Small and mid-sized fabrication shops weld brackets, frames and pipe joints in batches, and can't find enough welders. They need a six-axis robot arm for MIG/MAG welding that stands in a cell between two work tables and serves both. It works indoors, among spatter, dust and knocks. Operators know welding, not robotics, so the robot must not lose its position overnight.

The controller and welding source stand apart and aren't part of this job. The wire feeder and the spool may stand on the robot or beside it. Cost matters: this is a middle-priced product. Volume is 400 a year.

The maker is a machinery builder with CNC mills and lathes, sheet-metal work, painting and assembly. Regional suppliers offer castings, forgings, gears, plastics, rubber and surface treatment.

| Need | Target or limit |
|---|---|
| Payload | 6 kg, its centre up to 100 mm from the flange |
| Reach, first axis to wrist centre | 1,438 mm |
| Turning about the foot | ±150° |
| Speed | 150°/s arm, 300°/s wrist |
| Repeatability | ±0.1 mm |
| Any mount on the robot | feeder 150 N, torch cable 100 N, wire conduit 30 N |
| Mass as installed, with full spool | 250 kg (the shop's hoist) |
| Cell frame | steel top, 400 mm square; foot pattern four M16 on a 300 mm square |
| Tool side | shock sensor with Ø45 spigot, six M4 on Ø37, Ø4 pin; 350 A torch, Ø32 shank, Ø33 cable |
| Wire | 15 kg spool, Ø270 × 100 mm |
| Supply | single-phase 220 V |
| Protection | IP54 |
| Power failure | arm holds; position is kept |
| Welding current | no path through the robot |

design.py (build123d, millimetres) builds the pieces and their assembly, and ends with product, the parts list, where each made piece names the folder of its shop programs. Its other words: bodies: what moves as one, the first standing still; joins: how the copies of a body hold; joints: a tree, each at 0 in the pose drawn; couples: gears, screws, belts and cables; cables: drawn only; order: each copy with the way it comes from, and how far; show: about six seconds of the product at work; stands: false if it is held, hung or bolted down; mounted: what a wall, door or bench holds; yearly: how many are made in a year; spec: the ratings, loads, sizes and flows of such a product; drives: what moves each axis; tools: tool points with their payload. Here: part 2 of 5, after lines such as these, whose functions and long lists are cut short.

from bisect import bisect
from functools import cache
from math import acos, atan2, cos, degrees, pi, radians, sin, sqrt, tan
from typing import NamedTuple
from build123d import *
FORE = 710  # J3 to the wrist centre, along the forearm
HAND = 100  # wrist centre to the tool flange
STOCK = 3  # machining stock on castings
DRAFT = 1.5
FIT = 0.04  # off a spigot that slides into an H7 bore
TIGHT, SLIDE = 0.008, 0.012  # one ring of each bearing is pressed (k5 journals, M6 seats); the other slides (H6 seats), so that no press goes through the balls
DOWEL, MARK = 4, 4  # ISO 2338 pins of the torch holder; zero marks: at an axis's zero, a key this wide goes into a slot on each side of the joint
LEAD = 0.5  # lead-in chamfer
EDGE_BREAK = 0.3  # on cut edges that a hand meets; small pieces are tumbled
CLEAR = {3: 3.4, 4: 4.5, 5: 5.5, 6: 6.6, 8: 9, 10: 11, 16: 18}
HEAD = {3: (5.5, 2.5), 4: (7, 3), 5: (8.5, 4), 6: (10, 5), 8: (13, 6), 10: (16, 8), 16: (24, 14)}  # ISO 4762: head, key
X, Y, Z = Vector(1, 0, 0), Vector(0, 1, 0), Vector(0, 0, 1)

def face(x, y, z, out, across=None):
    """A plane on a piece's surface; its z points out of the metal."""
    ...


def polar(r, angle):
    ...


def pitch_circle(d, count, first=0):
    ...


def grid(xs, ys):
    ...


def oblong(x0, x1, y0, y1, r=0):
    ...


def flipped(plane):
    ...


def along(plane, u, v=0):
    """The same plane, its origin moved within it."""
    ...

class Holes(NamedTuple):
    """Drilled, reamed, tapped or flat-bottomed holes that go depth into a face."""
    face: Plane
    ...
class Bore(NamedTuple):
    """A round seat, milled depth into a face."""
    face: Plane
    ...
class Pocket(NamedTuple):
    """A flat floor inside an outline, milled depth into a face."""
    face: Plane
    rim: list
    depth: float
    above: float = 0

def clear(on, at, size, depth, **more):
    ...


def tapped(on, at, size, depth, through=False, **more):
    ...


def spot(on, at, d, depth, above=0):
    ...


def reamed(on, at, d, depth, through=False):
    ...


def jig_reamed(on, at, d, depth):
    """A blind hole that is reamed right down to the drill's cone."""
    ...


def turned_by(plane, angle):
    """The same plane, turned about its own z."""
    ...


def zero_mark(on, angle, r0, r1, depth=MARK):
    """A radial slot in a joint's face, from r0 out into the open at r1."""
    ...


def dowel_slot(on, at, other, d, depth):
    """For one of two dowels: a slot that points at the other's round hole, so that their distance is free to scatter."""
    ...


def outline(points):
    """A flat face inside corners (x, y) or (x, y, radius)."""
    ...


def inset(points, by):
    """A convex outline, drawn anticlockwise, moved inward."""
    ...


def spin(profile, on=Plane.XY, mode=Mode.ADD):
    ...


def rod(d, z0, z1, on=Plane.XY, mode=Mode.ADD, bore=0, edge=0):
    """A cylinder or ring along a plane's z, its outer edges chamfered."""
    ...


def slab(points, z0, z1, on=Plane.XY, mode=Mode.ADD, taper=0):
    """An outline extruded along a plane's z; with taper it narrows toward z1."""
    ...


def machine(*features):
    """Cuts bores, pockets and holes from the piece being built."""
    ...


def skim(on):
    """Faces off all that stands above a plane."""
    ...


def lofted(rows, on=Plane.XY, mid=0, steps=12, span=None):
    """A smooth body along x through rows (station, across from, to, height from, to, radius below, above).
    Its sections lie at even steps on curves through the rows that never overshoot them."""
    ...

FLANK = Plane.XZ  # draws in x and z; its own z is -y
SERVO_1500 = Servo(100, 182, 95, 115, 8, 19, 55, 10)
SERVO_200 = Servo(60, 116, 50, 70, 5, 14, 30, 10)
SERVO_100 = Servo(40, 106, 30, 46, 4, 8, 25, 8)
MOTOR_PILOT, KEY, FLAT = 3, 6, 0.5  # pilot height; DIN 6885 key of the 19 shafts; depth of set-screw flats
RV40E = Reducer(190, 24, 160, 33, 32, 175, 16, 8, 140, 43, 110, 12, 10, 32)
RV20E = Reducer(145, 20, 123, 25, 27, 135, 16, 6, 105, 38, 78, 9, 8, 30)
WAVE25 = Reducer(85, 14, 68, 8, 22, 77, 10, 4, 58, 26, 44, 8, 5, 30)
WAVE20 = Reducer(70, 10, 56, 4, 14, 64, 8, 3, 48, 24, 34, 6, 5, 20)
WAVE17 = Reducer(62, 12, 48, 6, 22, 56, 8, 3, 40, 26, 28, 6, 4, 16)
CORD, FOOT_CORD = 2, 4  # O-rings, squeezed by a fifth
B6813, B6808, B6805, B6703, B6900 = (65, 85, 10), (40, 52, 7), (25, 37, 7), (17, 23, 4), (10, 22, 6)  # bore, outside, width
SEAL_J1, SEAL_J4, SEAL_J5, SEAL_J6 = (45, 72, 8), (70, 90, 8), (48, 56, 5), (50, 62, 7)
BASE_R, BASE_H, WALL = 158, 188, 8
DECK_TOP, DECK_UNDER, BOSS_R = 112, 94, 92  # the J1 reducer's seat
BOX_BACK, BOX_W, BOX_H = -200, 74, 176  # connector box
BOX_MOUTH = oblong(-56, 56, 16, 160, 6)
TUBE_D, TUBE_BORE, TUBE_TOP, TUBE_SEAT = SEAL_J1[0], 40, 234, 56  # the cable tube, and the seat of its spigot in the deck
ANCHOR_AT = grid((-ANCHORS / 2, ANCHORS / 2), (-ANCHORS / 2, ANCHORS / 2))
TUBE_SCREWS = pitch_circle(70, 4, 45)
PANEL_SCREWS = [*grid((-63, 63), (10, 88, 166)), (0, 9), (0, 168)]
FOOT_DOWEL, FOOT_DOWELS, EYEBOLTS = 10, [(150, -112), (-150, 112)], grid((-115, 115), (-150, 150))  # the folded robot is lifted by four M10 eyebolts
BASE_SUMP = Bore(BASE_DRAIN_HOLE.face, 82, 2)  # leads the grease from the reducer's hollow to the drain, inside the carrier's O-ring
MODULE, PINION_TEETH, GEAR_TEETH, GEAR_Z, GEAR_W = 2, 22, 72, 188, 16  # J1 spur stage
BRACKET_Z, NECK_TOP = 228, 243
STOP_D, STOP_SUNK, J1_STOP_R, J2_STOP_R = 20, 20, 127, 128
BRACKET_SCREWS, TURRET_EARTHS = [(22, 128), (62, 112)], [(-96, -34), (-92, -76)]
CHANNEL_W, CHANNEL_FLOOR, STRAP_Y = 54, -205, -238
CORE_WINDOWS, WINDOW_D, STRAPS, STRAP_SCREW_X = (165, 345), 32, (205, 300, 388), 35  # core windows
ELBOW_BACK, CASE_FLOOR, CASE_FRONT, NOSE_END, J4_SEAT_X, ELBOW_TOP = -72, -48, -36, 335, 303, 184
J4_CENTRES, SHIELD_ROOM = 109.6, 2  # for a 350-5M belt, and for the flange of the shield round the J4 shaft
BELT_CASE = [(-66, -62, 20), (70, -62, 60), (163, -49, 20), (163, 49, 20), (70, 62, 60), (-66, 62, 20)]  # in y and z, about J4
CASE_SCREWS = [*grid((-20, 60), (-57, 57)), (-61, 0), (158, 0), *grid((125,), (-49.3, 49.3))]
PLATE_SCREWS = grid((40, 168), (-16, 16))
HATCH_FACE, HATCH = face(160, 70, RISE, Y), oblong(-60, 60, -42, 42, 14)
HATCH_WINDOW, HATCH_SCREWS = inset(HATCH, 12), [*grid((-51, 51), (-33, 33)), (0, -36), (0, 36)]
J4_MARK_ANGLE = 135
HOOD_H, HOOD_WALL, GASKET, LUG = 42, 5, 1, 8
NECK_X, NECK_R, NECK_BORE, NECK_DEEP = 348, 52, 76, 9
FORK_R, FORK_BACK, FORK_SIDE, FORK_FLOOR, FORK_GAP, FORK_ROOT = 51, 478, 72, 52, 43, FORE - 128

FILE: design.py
J5_BELT, J6_BELT = 125, 200  # centre distances for 350-5M and 500-5M belts
NECK = [(NECK_X + 23, -49, 49, -49, 49, 46, 46), (410, -56, 56, -49, 49, 42, 42), (455, -65, 65, -48, 48, 24, 24), (490, -62, 62, -47, 47, 20, 20)]
NECK_ROOM = [(NECK_X + 35, -38, 38, -38, 38, 36, 36), (406, -46, 46, -41, 41, 33, 33), (424, -47, 47, -41, 41, 22, 22), (444, -41, 41, -41, 41, 14, 14), (480, -41, 41, -41, 41, 10, 10)]
COVER_SCREW_R = FORK_R - 4.5
COVER_SCREWS = [*grid((FORK_BACK + 10, (FORK_BACK + FORE) / 2 + 20), (-COVER_SCREW_R, COVER_SCREW_R)), (FORK_BACK - COVER_SCREW_R, 0),
                *((FORE + u, v) for u, v in (polar(COVER_SCREW_R, angle) for angle in (-80, 0, 80)))]
MOTOR_PLATE_SCREWS = [(-13, 32), (13, 32), (0, -32)]
NECK_FACE = face(NECK_X, 0, 0, -X)
SIDES = [face(0, FORK_SIDE, 0, Y), face(0, -FORK_SIDE, 0, -Y)]  # left for J5, right for J6
FLOORS = [side.offset(FORK_FLOOR - FORK_SIDE) for side in SIDES]


def obround(r):
    return oblong(FORK_BACK - r, FORE + r, -r, r, r)


FORK_POCKETS = [Pocket(side, obround(FORK_R - 9), FORK_SIDE - FORK_FLOOR) for side in SIDES]
FORK_BORES = [Bore(along(floor, FORE), WAVE20.pilot, 11, LEAD) for floor in FLOORS]
FORK_UNIT_TAPS = [tapped(along(floor, FORE), WAVE20.holes, 3, 9.5, True) for floor in FLOORS]
FORK_PLATE_TAPS = [tapped(along(floor, FORE - belt), MOTOR_PLATE_SCREWS, 4, 10.5, True) for floor, belt in zip(FLOORS, (J5_BELT, J6_BELT))]
FORK_COVER_TAPS = [tapped(side, COVER_SCREWS, 4, 11) for side in SIDES]
FORK_EARTH_TAP = tapped(FLOORS[0], [(FORK_BACK - 20, 0)], 5, 10.5, True)
FORK_NECK_BORE = Bore(NECK_FACE, NECK_BORE, NECK_DEEP, LEAD)
NECK_SCREWS, NECK_DOWEL, NECK_DOWEL_AT = pitch_circle(91, 8, 22.5), 5, [(45.5, 0)]  # they draw the neck's face against the J4 hub
FORK_NECK_TAPS = tapped(NECK_FACE, NECK_SCREWS, 5, 16)
FORK_DOWEL_HOLE = reamed(NECK_FACE, NECK_DOWEL_AT, NECK_DOWEL, 7)
ROOT_WINDOW, ROOT_WINDOW_D = face(FORK_ROOT + 40, 0, 0, X), 56  # the way of the key to the J4 hub's screws
FORK_MARK = zero_mark(face(FORE, -50, FORK_R, Z), 90, 0, 14, 7)


@cache
def forearm_outside():
    lean, side = tan(radians(DRAFT)) * (FORK_R + 5), FORK_SIDE + STOCK
    with BuildPart() as p:
        slab(obround(FORK_R), -side, side, FLANK)
        with BuildPart(mode=Mode.SUBTRACT):  # the gap of the fork, round at its root
            slab([(FORK_GAP, 0), (FORK_GAP + lean, 60), (-FORK_GAP - lean, 60), (-FORK_GAP, 0), (-FORK_GAP - lean, -60), (FORK_GAP + lean, -60)], FORK_ROOT + 8, FORE + 60, Plane.YZ)
            rod(2 * FORK_R + 1, -50, 50, FLANK.shift_origin((FORK_ROOT, 0, 0)), Mode.SUBTRACT)
        add(lofted(NECK, steps=6))
        spin([(0, STOCK), (NECK_R, STOCK), (NECK_R, -29, 6), (NECK_R - 8, -37), (0, -37)], NECK_FACE)
    return p.part


@cache
def forearm_room():
    with BuildPart() as p:
        slab(oblong(FORK_BACK - 34, FORK_ROOT + 43, -43, 43, 42), -42, 42, FLANK)
        slab(oblong(FORE - J6_BELT - 36, FORE - J5_BELT + 26, -25, 25, 6), -60, 60, FLANK)
        rod(ROOT_WINDOW_D + 14, -WALL, 10, ROOT_WINDOW, Mode.SUBTRACT)
        spin([(0, -20), (ROOT_WINDOW_D / 2, -20), (ROOT_WINDOW_D / 2, 0), (ROOT_WINDOW_D / 2 + 4, 0), (ROOT_WINDOW_D / 2 + 4, 14), (0, 14)], ROOT_WINDOW)
        cored = NECK_BORE / 2 - STOCK
        spin([(0, STOCK + 1), (cored, STOCK + 1), (cored, -NECK_DEEP - 2), (37.5, -NECK_DEEP - 10), (37.5, -40), (0, -40)], NECK_FACE)
        add(lofted(NECK_ROOM, steps=6))
        for side, floor in zip(SIDES, FLOORS):
            slab(obround(FORK_R - 11), FORK_FLOOR - FORK_SIDE + STOCK, STOCK + 1, side)
    return p.part


def make_forearm():
    with BuildPart() as p:
        add(forearm_outside())
        add(forearm_room(), mode=Mode.SUBTRACT)
        for plane in (NECK_FACE, *SIDES):
            skim(plane)
        machine(*FORK_POCKETS, *FORK_BORES, *FORK_UNIT_TAPS, *FORK_PLATE_TAPS, *FORK_COVER_TAPS, FORK_EARTH_TAP, FORK_NECK_BORE, FORK_NECK_TAPS, FORK_DOWEL_HOLE, FORK_MARK)
    return p.part


# ---------------------------------------------------------------- side cover: x as on the forearm, z = 0 on its gasket
COVER_H = 28
COVER_SECTION = [(0, COVER_H - 5), (0, COVER_H), (36, COVER_H, 8), (FORK_R - 1, 13, 12), (FORK_R, -2), (38.5, -2), (37.5, 15, 8), (31, COVER_H - 5, 6)]
COVER_SPOTS = spot(face(0, 0, LUG, Z), COVER_SCREWS, 10, 0, COVER_H - LUG)
COVER_HOLES = clear(face(0, 0, LUG, Z), COVER_SCREWS, 4, LUG)


@cache
def cover_casting():
    with BuildPart() as p:
        for x, way in ((FORE, -1), (FORK_BACK, 1)):
            half = Plane((x, 0, 0), x_dir=Y * way, z_dir=X * way) * outline(COVER_SECTION)
            revolve(half, Axis((x, 0, 0), Z), 180)
            extrude(half, FORE - FORK_BACK, dir=X * way)
    return p.part


def make_side_cover():
    with BuildPart() as p:
        add(cover_casting())
        skim(face(0, 0, 0, -Z))
        machine(COVER_SPOTS, COVER_HOLES)
    return p.part


# ================================================================ wrist housing: origin at the wrist centre, x along J6
WRIST_R, WRIST_SIDE, WRIST_END, CAP_END = 48, 41, 54, 86
J5_OUT_Y, WRIST_WALL_Y = FORK_FLOOR + WAVE20.thick - WAVE20.out_face, 30
WRIST_NOSE = [(0, -43.5, 43.5, -46, 46, 8, 8), (22, -43, 43, -45, 45, 14, 14), (42, -42.5, 42.5, -43, 43, 31, 31), (WRIST_END + STOCK, -42, 42, -41.5, 41.5, 39, 39)]
CAP_SCREWS = pitch_circle(72, 4, 45)
WRIST_LEFT, WRIST_RIGHT, J6_SEAT = face(0, WRIST_SIDE, 0, Y), face(0, -WRIST_SIDE, 0, -Y), face(WRIST_END, 0, 0, X)
WRIST_J5_PILOT = Bore(WRIST_LEFT, WAVE20.out, WRIST_SIDE - J5_OUT_Y, LEAD)
WRIST_J5_HOLES = clear(WRIST_LEFT.offset(J5_OUT_Y - WRIST_SIDE), WAVE20.out_holes, 5, J5_OUT_Y - WRIST_WALL_Y)
WRIST_BEARING = Bore(WRIST_RIGHT, B6808[1] + SLIDE, B6808[2] + 1, LEAD)  # the outer ring floats, 1 short of the shoulder
WRIST_GEAR_ROOM = Bore(WRIST_RIGHT, B6808[1] - 4, WRIST_SIDE + WRIST_WALL_Y)
WRIST_J6_PILOT = Bore(J6_SEAT, WAVE17.pilot, WAVE17.back + 0.8 * CORD, LEAD)  # with an O-ring in its corner
WRIST_J6_TAPS = tapped(J6_SEAT, WAVE17.holes, 3, 9)
WRIST_CAP_TAPS = tapped(J6_SEAT, CAP_SCREWS, 3, 9)
WRIST_PLUGS = [tapped(face(0, 0, WRIST_R, Z), [(0, 0)], 6, 10, True, above=1), tapped(face(38, 0, 44, Z), [(0, 0)], 6, 10, above=2, passage=26)]
WRIST_MARK = zero_mark(WRIST_RIGHT, 90, 42, 55)


@cache
def wrist_outside():
    with BuildPart() as p:
        rod(2 * WRIST_R, -WRIST_SIDE - STOCK, WRIST_SIDE + STOCK, FLANK)
        add(lofted(WRIST_NOSE, steps=6))
    return p.part


@cache
def wrist_room():
    with BuildPart() as p:
        rod(42, STOCK - WRIST_WALL_Y, WRIST_SIDE + STOCK + 1, FLANK)
        rod(41, 0, WRIST_END + STOCK + 1, Plane.YZ)
        spin([(0, -24), (39, -24, 6), (39, 27, 6), (0, 27)], FLANK)
    return p.part


def make_wrist():
    with BuildPart() as p:
        add(wrist_outside())
        add(wrist_room(), mode=Mode.SUBTRACT)
        for plane in (WRIST_LEFT, WRIST_RIGHT, J6_SEAT):
            skim(plane)
        machine(WRIST_J5_PILOT, WRIST_J5_HOLES, WRIST_BEARING, WRIST_GEAR_ROOM, WRIST_J6_PILOT, WRIST_J6_TAPS, WRIST_CAP_TAPS, *WRIST_PLUGS, WRIST_MARK)
    return p.part


# ================================================================ turned pieces: profiles are (radius, z), from z = 0 upward
def turned(outside, inside=None):
    spin([*outside, *(inside[::-1] if inside else [(0, outside[-1][1]), (0, outside[0][1])])])


def end_face(z):
    return face(0, 0, z, Z)


BOTTOM = face(0, 0, 0, -Z)

# cable tube through the hollow of the size 50C reducer; its spigot ends at the sump's floor, under the carrier
TUBE_FLANGE, TUBE_R, TUBE_SPIGOT_R = 6, (TUBE_D - FIT) / 2, (TUBE_SEAT - FIT) / 2
TUBE_LENGTH, TUBE_STEP = (TUBE_FLANGE + z - DECK_UNDER for z in (TUBE_TOP, DECK_TOP - BASE_SUMP.depth))
TUBE_OUTSIDE = [(40.5, 0), (41, 0.5), (41, TUBE_FLANGE), (TUBE_SPIGOT_R, TUBE_FLANGE), (TUBE_SPIGOT_R, TUBE_STEP - 2), (TUBE_SPIGOT_R - 0.7, TUBE_STEP), (TUBE_R, TUBE_STEP),
                (TUBE_R, TUBE_LENGTH - 3), (TUBE_R - 1, TUBE_LENGTH)]
TUBE_INSIDE = [(TUBE_BORE / 2 + 2, 0), (TUBE_BORE / 2, 2), (TUBE_BORE / 2, TUBE_LENGTH - 1.5), (TUBE_BORE / 2 + LEAD, TUBE_LENGTH)]
TUBE_GROOVE = (TUBE_SPIGOT_R - 1.55, TUBE_FLANGE + 8, 2.7)  # O-ring groove: radius, z, width
TUBE_HOLES = clear(BOTTOM, TUBE_SCREWS, 5, TUBE_FLANGE)


def make_cable_tube():
    r, z, width = TUBE_GROOVE
    with BuildPart() as p:
        turned(TUBE_OUTSIDE, TUBE_INSIDE)
        rod(TUBE_SEAT + 1, z, z + width, mode=Mode.SUBTRACT, bore=2 * r)
        machine(TUBE_HOLES)
    return p.part


# J1 spur gears
BACKLASH, PRESSURE = 0.06, 20
GEAR_BORE, GEAR_SCREWS, PINION_W, PINION_LENGTH, PINION_HUB = 70, pitch_circle(88, 6), 20, 51, 34
END_WASHER = (CLEAR[6], 28, 4)  # bore, outside, thickness: it spans the pinion's bore, and clamps the pinion against the shaft's collar
GEAR_SPOTS = spot(end_face(GEAR_W), GEAR_SCREWS, 10, 7)
GEAR_HOLES = clear(end_face(GEAR_W - 7), GEAR_SCREWS, 5, GEAR_W - 7)
KEYWAY_TO = SERVO_1500.shaft / 2 + 2.8


def chamfered_bore(d, length, lead=LEAD):
    return [(d / 2 + lead, 0), (d / 2, lead), (d / 2, length - lead), (d / 2 + lead, length)]


def involute_half(module, teeth, r, backlash=BACKLASH):
    """Half the angle that a tooth takes up at radius r."""
    pitch_r = module * teeth / 2
    base = pitch_r * cos(radians(PRESSURE))
    unroll = lambda a: tan(a) - a
    return degrees((pi * module / 2 - backlash) / (2 * pitch_r) + unroll(radians(PRESSURE)) - unroll(acos(base / max(r, base))))


def gear_outline(teeth):
    """Involute teeth, the first of them on +x."""
    root, tip = MODULE * (teeth / 2 - 1.25), MODULE * (teeth / 2 + 1)
    foot = max(root, MODULE * teeth / 2 * cos(radians(PRESSURE)))
    radii, edges = [foot + (tip - foot) * k / 4 for k in range(5)], []
    for k in range(teeth):
        middle, step = k * 360 / teeth, 360 / teeth
        rising, falling = ([polar(r, middle + way * involute_half(MODULE, teeth, r)) for r in radii] for way in (-1, 1))
        half = involute_half(MODULE, teeth, foot)
        edges += [Edge.make_spline(rising), Edge.make_three_point_arc(rising[-1], polar(tip, middle), falling[-1]), Edge.make_spline(falling[::-1]),
                  Edge.make_three_point_arc(polar(root, middle + half), polar(root, middle + step / 2), polar(root, middle + step - half))]
        if foot > root:
            edges += [Edge.make_line(polar(root, middle + way * half), polar(foot, middle + way * half)) for way in (-1, 1)]
    return Face(Wire(edges))


def make_centre_gear():
    with BuildPart() as p:
        extrude(gear_outline(GEAR_TEETH), GEAR_W, dir=Z)
        spin([(0, 0), *chamfered_bore(GEAR_BORE, GEAR_W), (0, GEAR_W)], mode=Mode.SUBTRACT)
        machine(GEAR_SPOTS, GEAR_HOLES)
    return p.part


def make_pinion():
    with BuildPart() as p:
        extrude(gear_outline(PINION_TEETH), PINION_W, dir=Z)
        spin([(0, PINION_W), (PINION_HUB / 2, PINION_W), (PINION_HUB / 2, PINION_LENGTH - 1), (PINION_HUB / 2 - 1, PINION_LENGTH), (0, PINION_LENGTH)])
        spin([(0, 0), *chamfered_bore(SERVO_1500.shaft, PINION_LENGTH), (0, PINION_LENGTH)], mode=Mode.SUBTRACT)
        slab(oblong(0, KEYWAY_TO, -KEY / 2, KEY / 2), 0, PINION_LENGTH, mode=Mode.SUBTRACT)
    return p.part


# stop pin of J1, J2 and J3: it stands in a seat; its head keeps a buffer on, and leaves it 4 to give
BUFFER_D, BUFFER_W, STOP_GRIP = 30, 22, 36
STOP_HEAD, STOP_R = STOP_SUNK + BUFFER_W, (STOP_D - FIT) / 2
STOP_LENGTH = STOP_HEAD + 2
STOP_OUTSIDE = [(STOP_R - LEAD, 0), (STOP_R, LEAD), (STOP_R, STOP_HEAD), (11, STOP_HEAD), (11, STOP_LENGTH - 0.5), (10.5, STOP_LENGTH)]
STOP_INSIDE = [(CLEAR[8] / 2, 0), (CLEAR[8] / 2, STOP_GRIP), (7, STOP_GRIP), (7, STOP_LENGTH)]


def make_stop_pin():
    with BuildPart() as p:
        turned(STOP_OUTSIDE, STOP_INSIDE)
    return p.part


# hollow shaft from the J4 pulley to the reducer
SHAFT_BACK, SHAFT_D, HOLLOW, STUB_D, STUB_LENGTH = -81, 34, 19, 25, 20
SHAFT_LENGTH, SHAFT_JOURNAL = J4_SEAT_X - WAVE25.back - 2 - SHAFT_BACK, CASE_FLOOR + B6805[2] - SHAFT_BACK
STUB_R, SHAFT_SEAT_R = (STUB_D - 0.02) / 2, (B6805[0] + TIGHT) / 2
SHAFT_OUTSIDE = [(STUB_R - LEAD, 0), (STUB_R, LEAD), (STUB_R, SHAFT_JOURNAL - B6805[2] - 2), (SHAFT_SEAT_R, SHAFT_JOURNAL - B6805[2]), (SHAFT_SEAT_R, SHAFT_JOURNAL),
                 (14.25, SHAFT_JOURNAL), (14.25, SHAFT_JOURNAL + 10), (SHAFT_D / 2, SHAFT_JOURNAL + 14), (SHAFT_D / 2, SHAFT_LENGTH)]
SHAFT_INSIDE = [(HOLLOW / 2, 0), (HOLLOW / 2, SHAFT_LENGTH - STUB_LENGTH + 2), (STUB_D / 2, SHAFT_LENGTH - STUB_LENGTH + 2), (STUB_D / 2, SHAFT_LENGTH - LEAD), (STUB_D / 2 + LEAD, SHAFT_LENGTH)]
SHAFT_FLAT = Pocket(face(STUB_R, 0, 0, X), oblong(-14, 14, -8, 9, 4), FLAT)
SHAFT_TAPS = [tapped(face(*polar(SHAFT_D / 2, angle), SHAFT_LENGTH - 9, Vector(*polar(1, angle)), Z), [(0, 0)], 4, 5.5, True) for angle in (0, 90)]


def make_j4_shaft():
    with BuildPart() as p:
        turned(SHAFT_OUTSIDE, SHAFT_INSIDE)
        machine(SHAFT_FLAT, *SHAFT_TAPS)
    return p.part


# the shield that keeps the leads in the elbow off the spinning shaft: its neck stands in the bearing's bore, and its flange lies captive behind the reducer
SHIELD_BACK, SHIELD_R, SHIELD_WALL = CASE_FLOOR + B6805[2] + 1, SHAFT_D / 2 + 2, 1.5
SHIELD_PLAY = 0.5  # endwise, so that the reducer seats on the housing alone
SHIELD_FLANGE, SHIELD_LENGTH = SHIELD_ROOM - SHIELD_PLAY, J4_SEAT_X - WAVE25.back - SHIELD_PLAY - SHIELD_BACK


def make_shaft_shield():
    neck, outer, rim, flange = B6805[1] / 2 - 0.15, SHIELD_R + SHIELD_WALL, WAVE25.pilot / 2 - 0.15, SHIELD_LENGTH - SHIELD_FLANGE
    with BuildPart() as p:
        turned([(neck - 1, 0), (neck, 1.5), (neck, 7), (outer, 12), (outer, flange, 3), (rim, flange), (rim, SHIELD_LENGTH)],
               [(16, 0), (16, 7), (SHIELD_R, 13), (SHIELD_R, SHIELD_LENGTH)])
    return p.part


# hub between the J4 reducer and the forearm; only its collar shows. The collar's face is laid in flange sealant
HUB_X, GUARD_D, GUARD_WALL, HUB_JOURNAL, HUB_WEB, GUARD_SEAT = J4_SEAT_X + WAVE25.out_face - 3, 17, 1, 10.5, 13, 11
HUB_COLLAR, HUB_LENGTH, GUARD_BORE = NECK_X - HUB_X, NECK_X - HUB_X + NECK_DEEP - 1, GUARD_D - 2 * GUARD_WALL
HUB_OUTSIDE = [(SEAL_J4[0] / 2 - 0.7, 0), (SEAL_J4[0] / 2, 1.5), (SEAL_J4[0] / 2, HUB_JOURNAL), (NECK_R, HUB_JOURNAL), (NECK_R, HUB_COLLAR), ((NECK_BORE - FIT) / 2, HUB_COLLAR),
               ((NECK_BORE - FIT) / 2, HUB_LENGTH - 1), (NECK_BORE / 2 - 1, HUB_LENGTH)]
HUB_INSIDE = [(WAVE25.out / 2 + LEAD, 0), (WAVE25.out / 2, LEAD), (WAVE25.out / 2, 3), (GUARD_D / 2 + LEAD, 3), (GUARD_D / 2, 3 + LEAD), (GUARD_D / 2, GUARD_SEAT), (GUARD_BORE / 2, GUARD_SEAT),
              (GUARD_BORE / 2, HUB_WEB - 1), (GUARD_BORE / 2 + 1, HUB_WEB), (30, HUB_WEB), (30, HUB_LENGTH - 1), (31, HUB_LENGTH)]
HUB_HOLES = clear(end_face(HUB_WEB), WAVE25.out_holes, 5, HUB_WEB - 3)
HUB_BACK = face(0, 0, HUB_JOURNAL, -Z)
HUB_NECK_SPOTS = spot(HUB_BACK, NECK_SCREWS, 9.5, 5.5)
HUB_NECK_HOLES = clear(HUB_BACK.offset(-HUB_NECK_SPOTS.depth), NECK_SCREWS, 5, HUB_COLLAR - HUB_JOURNAL - HUB_NECK_SPOTS.depth)
HUB_DOWEL_HOLE = reamed(end_face(HUB_COLLAR), NECK_DOWEL_AT, NECK_DOWEL, 6)
HUB_MARK = zero_mark(HUB_BACK, -J4_MARK_ANGLE, 47, 58)


def make_j4_hub():
    with BuildPart() as p:
        turned(HUB_OUTSIDE, HUB_INSIDE)
        machine(HUB_HOLES, HUB_NECK_SPOTS, HUB_NECK_HOLES, HUB_DOWEL_HOLE, HUB_MARK)
    return p.part


# the tube that keeps the wrist leads off the spinning J4 shaft: it seats on a shoulder in the hub, and its tapered end slides into its bearing
GUARD_BACK, GUARD_R = -89, (GUARD_D - FIT) / 2
GUARD_LENGTH = HUB_X + GUARD_SEAT - GUARD_BACK
GUARD_OUTSIDE = [(GUARD_R - 0.35, 0), (GUARD_R, 2), (GUARD_R, GUARD_LENGTH)]
GUARD_INSIDE = chamfered_bore(GUARD_BORE, GUARD_LENGTH, 0.35)


def make_guard_tube():
    with BuildPart() as p:
        turned(GUARD_OUTSIDE, GUARD_INSIDE)
    return p.part


# HTD 5M pulleys: teeth from z = 0, then the flange and the hub
BELT_PITCH, BELT_W, BELT_T, PULLEY_W, PULLEY_FLANGE = 5, 9, 1.7, 11, 1.5
GROOVE_R, GROOVE_DEEP, GROOVE_FLARE, TOOTH_TIP = 1.6, 2.16, 6, 0.48  # the 5M groove of ISO 13050: a round bottom, flared flanks and rounded tips
LIP_BORE, LIP_W = 21, 1.5  # the guard bearing lies captive between this lip and the J4 shaft's end


class Pulley(NamedTuple):
    teeth: int
    bore: float
    hub: float
    length: float
    screw: int
    seat: tuple = None  # a bearing that goes in through the bore, up to a lip in the hub's end

    @property
    def r(self):
        return round(self.teeth * BELT_PITCH / (2 * pi) - 0.57, 2)

    @property
    def outside(self):
        top = PULLEY_W + PULLEY_FLANGE
        return [(self.r, 0), (self.r, PULLEY_W), (self.r + 3, PULLEY_W), (self.r + 3, top), (self.hub / 2, top), (self.hub / 2, self.length - 0.5), (self.hub / 2 - 0.5, self.length)]

    @property
    def inside(self):
        r, end = self.bore / 2, self.length
        if not self.seat:
            return [(r, 0), (r, end)]
        seat, lip = (self.seat[1] - TIGHT) / 2, end - LIP_W
        mouth = lip - self.seat[2] - LEAD
        return [(r + LEAD, 0), (r, LEAD), (r, mouth), (seat + LEAD, mouth), (seat, mouth + LEAD), (seat, lip), (LIP_BORE / 2, lip), (LIP_BORE / 2, end)]

    @property
    def flank(self):
        """One side of the groove on +x, from the bottom outward: the ends of the straight flank, and the middle and end of the tip's rounding."""
        way, across = Vector(*polar(1, GROOVE_FLARE)), Vector(*polar(1, GROOVE_FLARE + 90))
        low = Vector(self.r - GROOVE_DEEP + GROOVE_R, 0) + across * GROOVE_R
        high = low + way * (sqrt((self.r - TOOTH_TIP) ** 2 - (low.dot(across) + TOOTH_TIP) ** 2) - low.dot(way))
        centre = high + across * TOOTH_TIP
        return low, high, centre + (centre.normalized() - across).normalized() * TOOTH_TIP, centre.normalized() * self.r

    @property
    def tap(self):
        return tapped(face(self.hub / 2, 0, PULLEY_W + PULLEY_FLANGE + 4.5, X), [(0, 0)], self.screw, (self.hub - self.bore) / 2 + 1, True)


WRIST_PULLEY, J4_MOTOR_PULLEY, J4_PULLEY = Pulley(20, SERVO_100.shaft, 22, 21.5, 4), Pulley(20, SERVO_200.shaft, 28, 21.5, 4), Pulley(32, STUB_D, 39, 27, 4, B6703)


def pulley_outline(size):
    edges, step = [], 360 / size.teeth
    for k in range(size.teeth):
        before, after = ([Vector(p.X, side * p.Y).rotate(Axis.Z, k * step) for p in size.flank] for side in (-1, 1))
        edges += [Edge.make_three_point_arc(*before[:0:-1]), Edge.make_line(before[1], before[0]), Edge.make_three_point_arc(before[0], polar(size.r - GROOVE_DEEP, k * step), after[0]),
                  Edge.make_line(*after[:2]), Edge.make_three_point_arc(*after[1:]), Edge.make_three_point_arc(after[3], polar(size.r, (k + 0.5) * step), before[3].rotate(Axis.Z, step))]
    return Face(Wire(edges))


def pulley(size):
    with BuildPart() as p:
        extrude(pulley_outline(size), PULLEY_W, dir=Z)
        turned([(size.r + 3, PULLEY_W), *size.outside[3:]])
        spin([(0, 0), *size.inside, (0, size.length)], mode=Mode.SUBTRACT)
        machine(size.tap)
    return p.part


def make_wrist_pulley():
    return pulley(WRIST_PULLEY)


def make_j4_motor_pulley():
    return pulley(J4_MOTOR_PULLEY)


def make_j4_pulley():
    return pulley(J4_PULLEY)


# bearing seat in the right prong: z = 0 is its outer face, z runs toward the wrist centre
SEAT_Y, MITRE_BACK, SHIM, BELT_Y = FORK_FLOOR + WAVE20.thick, 30, 1, 68.5
SEAT_LENGTH, SEAT_SHOULDER, JOURNAL_R = SEAT_Y - MITRE_BACK - SHIM, SEAT_Y - WRIST_SIDE, (B6808[0] + TIGHT) / 2
SEAT_OUTSIDE = [(WAVE20.flange / 2 - 0.5, 0), (WAVE20.flange / 2, 0.5), (WAVE20.flange / 2, WAVE20.thick), ((WAVE20.pilot - FIT) / 2, WAVE20.thick), ((WAVE20.pilot - FIT) / 2, 18),
                (WAVE20.pilot / 2 - 0.5, 18.5), (21.5, 18.5), (21.5, SEAT_SHOULDER), (JOURNAL_R, SEAT_SHOULDER), (JOURNAL_R, SEAT_LENGTH - LEAD), (JOURNAL_R - LEAD, SEAT_LENGTH)]
SEAT_R = (B6900[1] + SLIDE) / 2
SEAT_INSIDE = [(SEAT_R + LEAD, 0), (SEAT_R, LEAD), (SEAT_R, B6900[2]), (9.5, B6900[2]), (9.5, SEAT_LENGTH - B6900[2]), (SEAT_R, SEAT_LENGTH - B6900[2]),
               (SEAT_R, SEAT_LENGTH - LEAD), (SEAT_R + LEAD, SEAT_LENGTH)]
SEAT_HOLES = clear(BOTTOM, WAVE20.holes, 3, WAVE20.thick)


def make_bearing_seat():
    with BuildPart() as p:
        turned(SEAT_OUTSIDE, SEAT_INSIDE)
        machine(SEAT_HOLES)
    return p.part


# the shaft that carries J6's drive along the J5 axis: z = 0 at the pulley's end
SPINDLE_Y, MITRE_FRONT = BELT_Y + WRIST_PULLEY.length, 13
SPINDLE_LENGTH, SPINDLE_COLLAR = SPINDLE_Y - MITRE_FRONT, SPINDLE_Y - SEAT_Y
SPINDLE_R, SPINDLE_STEP = (B6900[0] + TIGHT) / 2, SPINDLE_COLLAR + SEAT_LENGTH
SPINDLE_OUTSIDE = [(3.5, 0), (3.99, 0.5), (3.99, WRIST_PULLEY.length), (6.5, WRIST_PULLEY.length), (6.5, SPINDLE_COLLAR), (SPINDLE_R, SPINDLE_COLLAR), (SPINDLE_R, SPINDLE_STEP),
                   (4.99, SPINDLE_STEP + SHIM), (4.99, SPINDLE_LENGTH - 0.5), (4.5, SPINDLE_LENGTH)]
SPINDLE_FLATS = [Pocket(face(4, 0, 0, X), oblong(-10, 10, -6, 9, 4), FLAT), Pocket(face(5, 0, SPINDLE_Y - MITRE_BACK, X), oblong(-10, 10, 0.5, 9.5, 4), FLAT)]


def make_bevel_shaft():
    with BuildPart() as p:
        turned(SPINDLE_OUTSIDE)
        machine(*SPINDLE_FLATS)
    return p.part


# cap round the J6 reducer, laid in flange sealant
CAP_LENGTH, CAP_SEAL = CAP_END - WRIST_END, CAP_END - WRIST_END - SEAL_J6[2]

CAP_OUTSIDE = [(WRIST_SIDE, 0), (WRIST_SIDE, CAP_LENGTH - 1.5), (WRIST_SIDE - 1.5, CAP_LENGTH)]
CAP_INSIDE = [(31 + LEAD, 0), (31, LEAD), (31, 18), (27, 22), (27, CAP_SEAL), (SEAL_J6[1] / 2, CAP_SEAL), (SEAL_J6[1] / 2, CAP_LENGTH - LEAD), (SEAL_J6[1] / 2 + LEAD, CAP_LENGTH)]
CAP_HOLES = clear(end_face(CAP_LENGTH), CAP_SCREWS, 3, CAP_LENGTH)
CAP_MARK = zero_mark(end_face(CAP_LENGTH), -90, 33.5, 47, 3)


def make_wrist_cap():
    with BuildPart() as p:
        turned(CAP_OUTSIDE, CAP_INSIDE)
        machine(CAP_HOLES, CAP_MARK)
    return p.part


# tool flange: 55 outside, 45 H7 inside, six M4 10 deep, and a 4 H7 pin hole
FLANGE_X, FLANGE_D, FLANGE_PILOT, TOOL_SCREWS = WRIST_END + WAVE17.out_face - 3, 55, 45, pitch_circle(37, 6, 30)
FLANGE_LENGTH = HAND - FLANGE_X
FLANGE_FLOOR = FLANGE_LENGTH - 4
FLANGE_OUTSIDE = [(SEAL_J6[0] / 2 - 0.6, 0), (SEAL_J6[0] / 2, 1.5), (SEAL_J6[0] / 2, 11), (FLANGE_D / 2, 11), (FLANGE_D / 2, FLANGE_LENGTH - 0.5), (FLANGE_D / 2 - 0.5, FLANGE_LENGTH)]
FLANGE_INSIDE = [(WAVE17.out / 2 + LEAD, 0), (WAVE17.out / 2, LEAD), (WAVE17.out / 2, 3), (8, 3), (8, FLANGE_FLOOR), (FLANGE_PILOT / 2, FLANGE_FLOOR),
                 (FLANGE_PILOT / 2, FLANGE_LENGTH - LEAD), (FLANGE_PILOT / 2 + LEAD, FLANGE_LENGTH)]
FLANGE_SPOTS = spot(end_face(FLANGE_FLOOR), WAVE17.out_holes, 8, 6)
FLANGE_HOLES = clear(end_face(FLANGE_FLOOR - 6), WAVE17.out_holes, 4, FLANGE_FLOOR - 9)
FLANGE_TAPS = tapped(end_face(FLANGE_FLOOR), TOOL_SCREWS, 4, 10)
TOOL_DOWEL = [polar(11.5, 30)]
FLANGE_DOWEL_HOLE = reamed(end_face(FLANGE_FLOOR), TOOL_DOWEL, DOWEL, 5)
FLANGE_MARK = zero_mark(end_face(FLANGE_LENGTH), 180, 25.2, 33, 12)


def make_tool_flange():
    with BuildPart() as p:
        turned(FLANGE_OUTSIDE, FLANGE_INSIDE)
        machine(FLANGE_SPOTS, FLANGE_HOLES, FLANGE_TAPS, FLANGE_DOWEL_HOLE, FLANGE_MARK)
    return p.part


# ring that carries the torch cable: z along the cable, x toward the rod. The cable goes in through its gap, and a screw with a sleeve shuts that
TORCH_CABLE, EYE_W, EYE_GAP, EYE_RISE, ROD_D = 33, 18, 34, 36, 12
EYE = [(-29, -26, 7), (14, -26, 16), (EYE_RISE + 11, -10, 7), (EYE_RISE + 11, 10, 7), (14, 26, 16), (-29, 26, 7)]
EYE_BORES = [Bore(side, TORCH_CABLE + 2, EYE_W, 1.5) for side in (end_face(EYE_W), BOTTOM)]
EYE_MOUTH = Pocket(end_face(EYE_W), oblong(-40, 3.5, -EYE_GAP / 2, EYE_GAP / 2, 7), EYE_W)
EYE_TAP = tapped(end_face(EYE_W), [(EYE_RISE, 0)], ROD_D, EYE_W, True)
EYE_SPOT = spot(face(-22, EYE[0][1], EYE_W / 2, -Y), [(0, 0)], 10, 2)
EYE_KEEPER_HOLE = clear(EYE_SPOT.face.offset(-2), [(0, 0)], 5, 7)
EYE_KEEPER_TAP = tapped(face(-22, EYE_GAP / 2, EYE_W / 2, -Y), [(0, 0)], 5, 9, True)


def make_cable_ring():
    with BuildPart() as p:
        slab(EYE, 0, EYE_W)
        machine(*EYE_BORES, EYE_MOUTH, EYE_TAP, EYE_SPOT, EYE_KEEPER_HOLE, EYE_KEEPER_TAP)
    return p.part


# block that holds the support rod or the hanger rod on the feeder plate: z along the rod; its two screws also draw the slit shut
BLOCK_H, BLOCK_LENGTH, BLOCK_SCREWS, SLIT = 22, 50, grid((10, 40), (13,)), 2
BLOCK = oblong(-12, 20, -BLOCK_H / 2, BLOCK_H / 2, 2)
BLOCK_BORE = Holes(end_face(BLOCK_LENGTH), [(0, 0)], ROD_D, BLOCK_LENGTH)
BLOCK_HOLES = clear(face(0, BLOCK_H / 2, 0, Y, Z), BLOCK_SCREWS, 6, BLOCK_H)


def make_rod_holder():
    with BuildPart() as p:
        slab(BLOCK, 0, BLOCK_LENGTH)
        slab(oblong(0, 30, -SLIT / 2, SLIT / 2), 0, BLOCK_LENGTH, mode=Mode.SUBTRACT)
        machine(BLOCK_BORE, BLOCK_HOLES)
    return p.part


# ================================================================ pieces cut from sheet
def sheet(rim, thick, holes=(), windows=()):
    """A flat blank with round holes (x, y, d) and shaped windows."""
    slab(rim, 0, thick)
    for window in windows:
        slab(window, 0, thick, mode=Mode.SUBTRACT)
    if holes:
        add([Solid.make_cylinder(d / 2, thick, Plane((x, y, 0))) for x, y, d in holes], mode=Mode.SUBTRACT)


def sized(points, d):
    return [(x, y, d) for x, y in points]


# the plate that is welded to the cell's frame; two dowels bring the base back to its place
BED, BED_T, BED_SKIM = oblong(-180, 180, -180, 180, 10), 19.6, 0.4  # 20 plate, ground flat under the base
BED_TAPS = tapped(end_face(BED_T), ANCHOR_AT, 16, BED_T, True)
BED_DOWEL_HOLES = jig_reamed(end_face(BED_T), FOOT_DOWELS, FOOT_DOWEL, 15)


def make_mounting_plate():
    with BuildPart() as p:
        sheet(BED, BED_T)
        chamfer(p.faces().sort_by(Axis.Z)[-1].edges(), EDGE_BREAK)
        machine(BED_TAPS, BED_DOWEL_HOLES)
    return p.part


# connector plate: two Han 10B bulkhead housings, and the battery board behind it
PANEL_T, PANEL, SOCKET_AT, SOCKET_SCREWS = 4, oblong(-70, 70, 2, BOX_H - 1, 7), [(-31, 62), (31, 62)], grid((-16, 16), (-41.5, 41.5))
BOARD, BOARD_T, BOARD_AT, BOARD_SCREWS, STANDOFF = oblong(-52, 52, -21, 21, 2), 1.6, 135, grid((-47, 47), (-16, 16)), 6
BOARD_PLUG, CELL_AT, CELL_PEGS = (36, 0), (-38, 8), [(2.75, 6), (49.25, -6)]  # the lead to the encoders; a Keystone 2460 AA holder
PANEL_HOLES = sized(PANEL_SCREWS, CLEAR[5])
PANEL_WINDOWS = [oblong(x - 17.5, x + 17.5, y - 33, y + 33, 2) for x, y in SOCKET_AT]
PANEL_TAPS = [tapped(end_face(PANEL_T), [(x + u, y + v) for x, y in SOCKET_AT for u, v in SOCKET_SCREWS], 4, PANEL_T, True),
              tapped(end_face(PANEL_T), [(u, BOARD_AT + v) for u, v in BOARD_SCREWS], 3, PANEL_T, True)]


def make_connector_plate():
    with BuildPart() as p:
        sheet(PANEL, PANEL_T, PANEL_HOLES, PANEL_WINDOWS)
        machine(*PANEL_TAPS)
    return p.part


def make_battery_board():
    with BuildPart() as p:
        sheet(BOARD, BOARD_T, sized(BOARD_SCREWS, 3.2) + sized([(CELL_AT[0] + u, CELL_AT[1] + v) for u, v in CELL_PEGS], 2.6))
    return p.part


# gaskets: cut from 1.2 sheet and squeezed to 1
RUBBER = 1.2
PANEL_GASKET = (PANEL, RUBBER, sized(PANEL_SCREWS, 5.2), [BOX_MOUTH])
HOOD_GASKET = (BELT_CASE, RUBBER, sized(CASE_SCREWS, 4.2), [inset(BELT_CASE, 11)])
COVER_GASKET = (obround(FORK_R), RUBBER, sized(COVER_SCREWS, 4.2), [obround(FORK_R - 10)])
HATCH_GASKET = (HATCH, RUBBER, sized(HATCH_SCREWS, 4.2), [HATCH_WINDOW])


def make_panel_gasket():
    with BuildPart() as p:
        sheet(*PANEL_GASKET)
    return p.part


def make_elbow_gasket():
    with BuildPart() as p:
        sheet(*HOOD_GASKET)
    return p.part


def make_cover_gasket():
    with BuildPart() as p:
        sheet(*COVER_GASKET)
    return p.part


def make_hatch_gasket():
    with BuildPart() as p:
        sheet(*HATCH_GASKET)
    return p.part


# cover of the elbow's hand hole: the branch connector and the lead gland come out with it. It stays bare, so that the connector's earthed frame and its six screws bond it
HATCH_T, LEAD_GLAND_AT, BRANCH_AT, BRANCH_LENGTH = 4, (24, 0), -27, 38
BRANCH_SCREWS = grid((BRANCH_AT,), (-18, 18))
HATCH_COVER = (HATCH, HATCH_T, [*sized(HATCH_SCREWS + BRANCH_SCREWS, CLEAR[4]), (*LEAD_GLAND_AT, 32.3)])


def make_hatch_cover():
    with BuildPart() as p:
        sheet(*HATCH_COVER)
    return p.part


# steel rings under the arm's screws spread the preload on the casting, to 100 MPa at most
PRESSURE_T = 5


def pressure_ring(u):
    """Outside, thickness and holes of the ring for a reducer."""
    outside = u.out_pcd + 2 * u.out_screw
    return oblong(-outside / 2, outside / 2, -outside / 2, outside / 2, outside / 2), PRESSURE_T, [*sized(u.out_holes, CLEAR[u.out_screw]), (0, 0, u.out_pcd - 2 * u.out_screw)]


def make_j2_pressure_ring():
    with BuildPart() as p:
        sheet(*pressure_ring(RV40E))
    return p.part


def make_j3_pressure_ring():
    with BuildPart() as p:
        sheet(*pressure_ring(RV20E))
    return p.part


# wrist motor plate: it slides on its slots to tension the belt
PLATE_T, STRAP_T = 4, 3
MOTOR_PLATE = (oblong(-24, 24, -38, 38, 6), PLATE_T, [(0, 0, SERVO_100.pilot + 0.3)],
               [oblong(u - 4.25, u + 4.25, v - 2.25, v + 2.25, 2.25) for u, v in MOTOR_PLATE_SCREWS])
MOTOR_PLATE_TAPS = tapped(end_face(PLATE_T), SERVO_100.holes, 4, PLATE_T, True)
HARNESS_STRAP = (oblong(-44, 44, -9, 9, 5), STRAP_T, sized(grid((-STRAP_SCREW_X, STRAP_SCREW_X), (0,)), CLEAR[5]))


def make_motor_plate():
    with BuildPart() as p:
        sheet(*MOTOR_PLATE)
        machine(MOTOR_PLATE_TAPS)
    return p.part


def make_harness_strap():
    with BuildPart() as p:
        sheet(*HARNESS_STRAP)
    return p.part


# rubber cushion, bonded under each strap; x and y as on the lower arm. It goes over the sleeve, the welding cable and the arm's earth wire by its slits, and the strap squeezes it onto them
SLEEVE, WELD_CABLE, ARM_EARTH, CUSHION_W = 28, 14, 4, 18
CUSHION_FLOOR = CHANNEL_FLOOR + 1.5  # it is squeezed by more than the channel's cast floor scatters
EARTH_X, EARTH_Y = 21.5, STRAP_Y + 4.5  # the earth wire lies in the corner beside the sleeve
SLEEVE_X, WELD_X, SLEEVE_Y = 7, -16.5, (STRAP_Y + CHANNEL_FLOOR) / 2
CUSHION = [(1 - CHANNEL_W / 2, STRAP_Y, 1), (CHANNEL_W / 2 - 1, STRAP_Y, 1), (CHANNEL_W / 2 - 1, CUSHION_FLOOR, 8), (1 - CHANNEL_W / 2, CUSHION_FLOOR, 8)]


def make_harness_cushion():
    with BuildPart() as p:
        sheet(CUSHION, CUSHION_W, [(SLEEVE_X, SLEEVE_Y, SLEEVE), (WELD_X, SLEEVE_Y, WELD_CABLE), (EARTH_X, EARTH_Y, ARM_EARTH)],
              [*(oblong(x - 0.75, x + 0.75, SLEEVE_Y, CUSHION_FLOOR + 1) for x in (SLEEVE_X, WELD_X)), oblong(EARTH_X, CHANNEL_W / 2, EARTH_Y - 0.75, EARTH_Y + 0.75)])
    return p.part


# feeder plate: x and y as on the elbow, to which its spacers and screws earth it. The feeder is at welding potential: it stands on insulating spacers, into which the bushes of its screws reach
SHELF_BACK, EAR_FRONT, EAR_SIDE, SHELF_SIDE = -80, -19, 129, 60  # an ear on the left carries the hanger rod's holder, its screws clear of the feeder's motor
SHELF = [*oblong(SHELF_BACK, 186, -SHELF_SIDE, SHELF_SIDE, 6)[:3], (EAR_FRONT, SHELF_SIDE, 10), (EAR_FRONT, EAR_SIDE, 6), (SHELF_BACK, EAR_SIDE, 6)]
SHELF_T, SPACER, BUSH_D, BUSH_T, ROD_AT = 10, 5, 10, 3, (130, -48)
HANGER_SEAT = turned_by(face(-72, 98, 0, Z), 10)  # turned out to the left, as far as lets the strap pass the spool's bracket
SHELF_Z, FEEDER_SCREWS, HEAVY_WASHER = ELBOW_TOP + SPACER + SHELF_T, grid((-66, 6), (-46, 46)), 4
SHELF_WINDOWS = [oblong(-52, 22, -26, 26, 10), oblong(56, 152, -20, 42, 10)]
SHELF_HOLES = [clear(end_face(SHELF_T), PLATE_SCREWS, 8, SHELF_T), Holes(BOTTOM, FEEDER_SCREWS, BUSH_D, SHELF_T),
               tapped(end_face(SHELF_T), [(ROD_AT[0] + u, ROD_AT[1] + v) for u, v in BLOCK_SCREWS], 6, SHELF_T, True), tapped(HANGER_SEAT.offset(SHELF_T), BLOCK_SCREWS, 6, SHELF_T, True)]


def make_feeder_plate():
    with BuildPart() as p:
        sheet(SHELF, SHELF_T, windows=SHELF_WINDOWS)
        machine(*SHELF_HOLES)
    return p.part


# spool bracket behind the shoulder: x as on the turret, y up, z toward the turret
BRACKET_T, BRACKET_BEND, BRACKET_Y, BRACKET_FOOT, BRACKET_TOE = 8, 12, 182, (4, 80), 96
SPOOL_AT, SPINDLE_SCREWS, GUIDE_AT = (-92, 442), pitch_circle(64, 3, 90), (-241, 528)  # the guide clears a 300 spool of ISO 544
BEND_TOP = BRACKET_Z + BRACKET_T + BRACKET_BEND
BRACKET_LEG = [(BRACKET_FOOT[1], BEND_TOP), (BRACKET_FOOT[1], 290, 30), (SPOOL_AT[0] + 34, SPOOL_AT[1] + 40, 44), (GUIDE_AT[0] - 8, GUIDE_AT[1] + 17, 11),
               (GUIDE_AT[0] - 18, GUIDE_AT[1] - 5, 11), (SPOOL_AT[0] - 44, SPOOL_AT[1] - 24, 44), (BRACKET_FOOT[0], 276, 20), (BRACKET_FOOT[0], BEND_TOP)]
BRACKET_GUIDE_TAP = tapped(end_face(BRACKET_T), [GUIDE_AT], 8, BRACKET_T, True)
BRACKET_HUB_HOLES = clear(end_face(BRACKET_T), [(SPOOL_AT[0] + u, SPOOL_AT[1] + v) for u, v in SPINDLE_SCREWS], 8, BRACKET_T)


def make_spool_bracket():
    reach, under = BRACKET_Y - BRACKET_TOE, BRACKET_Z
    with BuildPart() as p:
        sheet(BRACKET_LEG, BRACKET_T)
        slab([(BEND_TOP, 0), (under, 0, BRACKET_BEND + BRACKET_T), (under, reach), (under + BRACKET_T, reach), (under + BRACKET_T, BRACKET_T, BRACKET_BEND), (BEND_TOP, BRACKET_T)],
             *BRACKET_FOOT, Plane.YZ)
        machine(BRACKET_HUB_HOLES, BRACKET_GUIDE_TAP, clear(face(0, under + BRACKET_T, BRACKET_Y, Y), BRACKET_SCREWS, 8, BRACKET_T))
    return p.part


# support rod: level in its holder, then rising to the cable ring
ROD_FOOT, ROD_RUN, ROD_SLOPE, ROD_BEND, ROD_THREAD = 64, 390, 11.5, 60, 28


def rod_points():
    """The rod's start, the start, middle and end of its bend, and its end."""
    bend = [Vector(ROD_FOOT, ROD_BEND) + Vector(*polar(ROD_BEND, ROD_SLOPE * f - 90)) for f in (0, 0.5, 1)]
    return [Vector(p.X, 0, p.Y) for p in (Vector(), *bend, bend[-1] + Vector(*polar(ROD_RUN, ROD_SLOPE)))]


def make_support_rod():
    a = rod_points()
    with BuildPart() as p:
        with BuildLine() as path:
            Line(*a[:2])
            ThreePointArc(*a[1:4])
            Line(*a[3:])
        with BuildSketch(Plane.YZ):
            Circle(ROD_D / 2)
        sweep(path=path.line)
    return p.part


# hanger rod: it rises beside the wire conduit and bends over with it to the strap. Its foot and mast stand behind the feeder
HANGER_FOOT, HANGER_LEGS = 56, [(90, 55), (60, 170), (55, 24)]  # each bend, and the straight after it


def hanger_points():
    """The rod's start, then the start, middle and end of each bend, and its end."""
    points, angle = [Vector(), Vector(HANGER_FOOT, 0)], 0
    for bend, straight in HANGER_LEGS:
        centre = points[-1] + Vector(*polar(ROD_BEND, angle + 90))
        points += [centre + Vector(*polar(ROD_BEND, angle + bend * f - 90)) for f in (0.5, 1)]
        angle += bend
        points.append(points[-1] + Vector(*polar(straight, angle)))
    return [Vector(p.X, 0, p.Y) for p in points]


HANGER_TIP = face(*hanger_points()[-1], (hanger_points()[-1] - hanger_points()[-2]).normalized(), Y)
HANGER_TAP = tapped(HANGER_TIP, [(0, 0)], 5, 15)


def make_hanger_rod():
    a = hanger_points()
    with BuildPart() as p:
        with BuildLine() as path:
            Line(*a[:2])
            for k in range(1, len(a) - 1, 3):
                ThreePointArc(*a[k:k + 3])
                Line(*a[k + 2:k + 4])
        with BuildSketch(Plane.YZ):
            Circle(ROD_D / 2)
        sweep(path=path.line)
        chamfer(p.faces().filter_by(GeomType.PLANE).edges(), LEAD)
        machine(HANGER_TAP)
    return p.part


# ================================================================ torch holder: z out of the tool flange, x toward the torch
# dowels at each joint of the holder, and a key on the torch, bring the wire back to the tool point; the arm takes each pair in a hole and a slot
SENSOR_D, SENSOR_LENGTH, SENSOR_SCREWS, SENSOR_DOWELS = 56, 36, [(-22, 0), (-9, 0)], [(0, 0), (20, 0)]
TORCH_AT, TORCH_TILT, TORCH_D = (54, 0, 100), 13, 32
TORCH = Plane(TORCH_AT, x_dir=(cos(radians(TORCH_TILT)), 0, sin(radians(TORCH_TILT))), z_dir=(-sin(radians(TORCH_TILT)), 0, cos(radians(TORCH_TILT))))
COLLAR = [(-26, -21, 9), (13, -21, 14), (28, -12, 4), (28, 12, 4), (13, 21, 14), (-26, 21, 9)]
COLLAR_Z, COLLAR_H, HOLDER_W, HOLDER_T = 26, 50, 24, 11
COLLAR_MOUNTS, COLLAR_DOWELS, TORCH_KEY = [(0, 12), (0, COLLAR_H - 12)], [(7, 5), (-7, COLLAR_H - 5)], 6
COLLAR_BORE = Bore(end_face(COLLAR_H), TORCH_D, COLLAR_H, LEAD)
COLLAR_TAPS = tapped(face(COLLAR[0][0], 0, 0, -X, -Y), COLLAR_MOUNTS, 5, 10.5, True)
COLLAR_DOWEL_HOLES = jig_reamed(COLLAR_TAPS.face, COLLAR_DOWELS, DOWEL, 5)
COLLAR_KEYWAY = Pocket(BOTTOM, oblong(-TORCH_D / 2 - 7, -8, -TORCH_KEY / 2, TORCH_KEY / 2, TORCH_KEY / 2), 6)
CLAMP_AT = [(21.5, z) for _, z in COLLAR_MOUNTS]
COLLAR_CLAMP_SPOTS = spot(face(0, COLLAR[0][1], 0, -Y), CLAMP_AT, 8, 12)
COLLAR_CLAMP_HOLES = clear(COLLAR_CLAMP_SPOTS.face.offset(-12), CLAMP_AT, 4, 9 - SLIT / 2)
COLLAR_CLAMP_TAPS = tapped(face(0, SLIT / 2, 0, -Y), CLAMP_AT, 4, 17, True)


def on_torch(x, z, r=0):
    at = TORCH.from_local_coords((x, 0, z))
    return at.X, at.Z, r


HOLDER_BACK = COLLAR[0][0] - HOLDER_T
HOLDER = [(-29, SENSOR_LENGTH, 2), (26, SENSOR_LENGTH, 4), (39, SENSOR_LENGTH + 22, 8), on_torch(COLLAR[0][0] + 4, 4, 6), on_torch(COLLAR[0][0], COLLAR_Z - 8, 9), on_torch(COLLAR[0][0], COLLAR_Z + COLLAR_H, 2),
          on_torch(HOLDER_BACK, COLLAR_Z + COLLAR_H, 2), on_torch(HOLDER_BACK, COLLAR_Z - 12, 9), (23, 88, 9), (23, 66, 9), (6, SENSOR_LENGTH + HOLDER_T, 9), (-29, SENSOR_LENGTH + HOLDER_T, 2)]
HOLDER_SENSOR_HOLES = clear(end_face(SENSOR_LENGTH + HOLDER_T), SENSOR_SCREWS, 5, HOLDER_T)
HOLDER_COLLAR_HOLES = clear(Plane(TORCH.from_local_coords((HOLDER_BACK, 0, COLLAR_Z)), x_dir=-Y, z_dir=-TORCH.x_dir), COLLAR_MOUNTS, 5, HOLDER_T)
HOLDER_SOLE, HOLDER_CHEEK = face(0, 0, SENSOR_LENGTH, -Z), flipped(HOLDER_COLLAR_HOLES.face.offset(-HOLDER_T))  # on the sensor, and under the clamp
CHEEK_DOWELS = [(u, -v) for u, v in COLLAR_DOWELS]
HOLDER_DOWEL_HOLES = [reamed(HOLDER_SOLE, SENSOR_DOWELS[:1], DOWEL, 6), reamed(HOLDER_CHEEK, CHEEK_DOWELS[1:], DOWEL, HOLDER_T, True)]
HOLDER_DOWEL_SLOTS = [dowel_slot(HOLDER_SOLE, *SENSOR_DOWELS[::-1], DOWEL, 6), dowel_slot(HOLDER_CHEEK, *CHEEK_DOWELS, DOWEL, 6)]


def make_torch_arm():
    with BuildPart() as p:
        slab(HOLDER, -HOLDER_W / 2, HOLDER_W / 2, FLANK)
        machine(HOLDER_SENSOR_HOLES, HOLDER_COLLAR_HOLES, *HOLDER_DOWEL_HOLES, *HOLDER_DOWEL_SLOTS)
    return p.part


def make_torch_clamp():
    with BuildPart() as p:
        slab(COLLAR, 0, COLLAR_H)
        slab(oblong(0, 40, -SLIT / 2, SLIT / 2), 0, COLLAR_H, mode=Mode.SUBTRACT)
        machine(COLLAR_BORE, COLLAR_KEYWAY, COLLAR_TAPS, COLLAR_DOWEL_HOLES, COLLAR_CLAMP_SPOTS, COLLAR_CLAMP_HOLES, COLLAR_CLAMP_TAPS)
    return p.part


# ================================================================ bought: fasteners, bearings, seals
def socket(across, z0, z1):
    slab(pitch_circle(across / cos(pi / 6), 6), z0, z1, mode=Mode.SUBTRACT)


@cache
def make_cap_screw(d, length):
    head, key = HEAD[d]
    tip = min(0.12 * d, 0.6)
    with BuildPart() as p:
        spin([(0, -length), (d / 2 - tip, -length), (d / 2, tip - length), (d / 2, 0), (head / 2, 0), (head / 2, 0.9 * d), (0.45 * head, d), (0, d)])
        socket(key, 0.45 * d, d)
    return p.part


@cache
def make_dowel(d, length):
    with BuildPart() as p:
        rod(d, 0, length, edge=0.1 * d)
    return p.part


@cache
def make_set_screw(d, length):
    tip = min(0.12 * d, 0.6)
    with BuildPart() as p:
        spin([(0, -length), (d / 2 - tip, -length), (d / 2, tip - length), (d / 2, 0), (0, 0)])
        socket(d / 2, -0.39 * length, 0)
    return p.part


@cache
def make_ring(bore, outside, thick):
    """A washer, shim or spacer."""
    with BuildPart() as p:
        rod(outside, 0, thick, bore=bore)
    return p.part


def make_nut(d, across, height, collar=0):
    """A hexagon nut; collar is the height of a nylon insert's crimp."""
    with BuildPart() as p:
        slab(pitch_circle(across / cos(pi / 6), 6), 0, height)
        if collar:
            spin([(0, height), (0.47 * across, height), (0.4 * across, height + collar), (0, height + collar)])
        rod(d, 0, height + collar, mode=Mode.SUBTRACT)
    return p.part


def make_insulating_bush():
    with BuildPart() as p:
        spin([(3.2, -SHELF_T - 3), (BUSH_D / 2 - 0.1, -SHELF_T - 3), (BUSH_D / 2 - 0.1, 0), (9, 0), (9, BUSH_T), (3.2, BUSH_T)])
    return p.part


EARTH_BARREL = face(-17, 0, 2.5, -X)


def make_earth_lug():
    with BuildPart() as p:
        slab(oblong(-10, 5, -5, 5, 4), 0, 1)
        rod(4.6, -9, 0, EARTH_BARREL)
        rod(5.3, 0, 1, mode=Mode.SUBTRACT)
    return p.part


GAS_HOSE, GAS_UNION = 6, 16


def make_gas_union():
    """A push-in union through the wall, with a collet at each end."""
    with BuildPart() as p:
        rod(14, -GAS_UNION, 2)
        slab(pitch_circle(17 / cos(pi / 6), 6), 2, 7)
        rod(12, 7, GAS_UNION, edge=1)
        rod(GAS_HOSE, -GAS_UNION, GAS_UNION, mode=Mode.SUBTRACT)
    return p.part
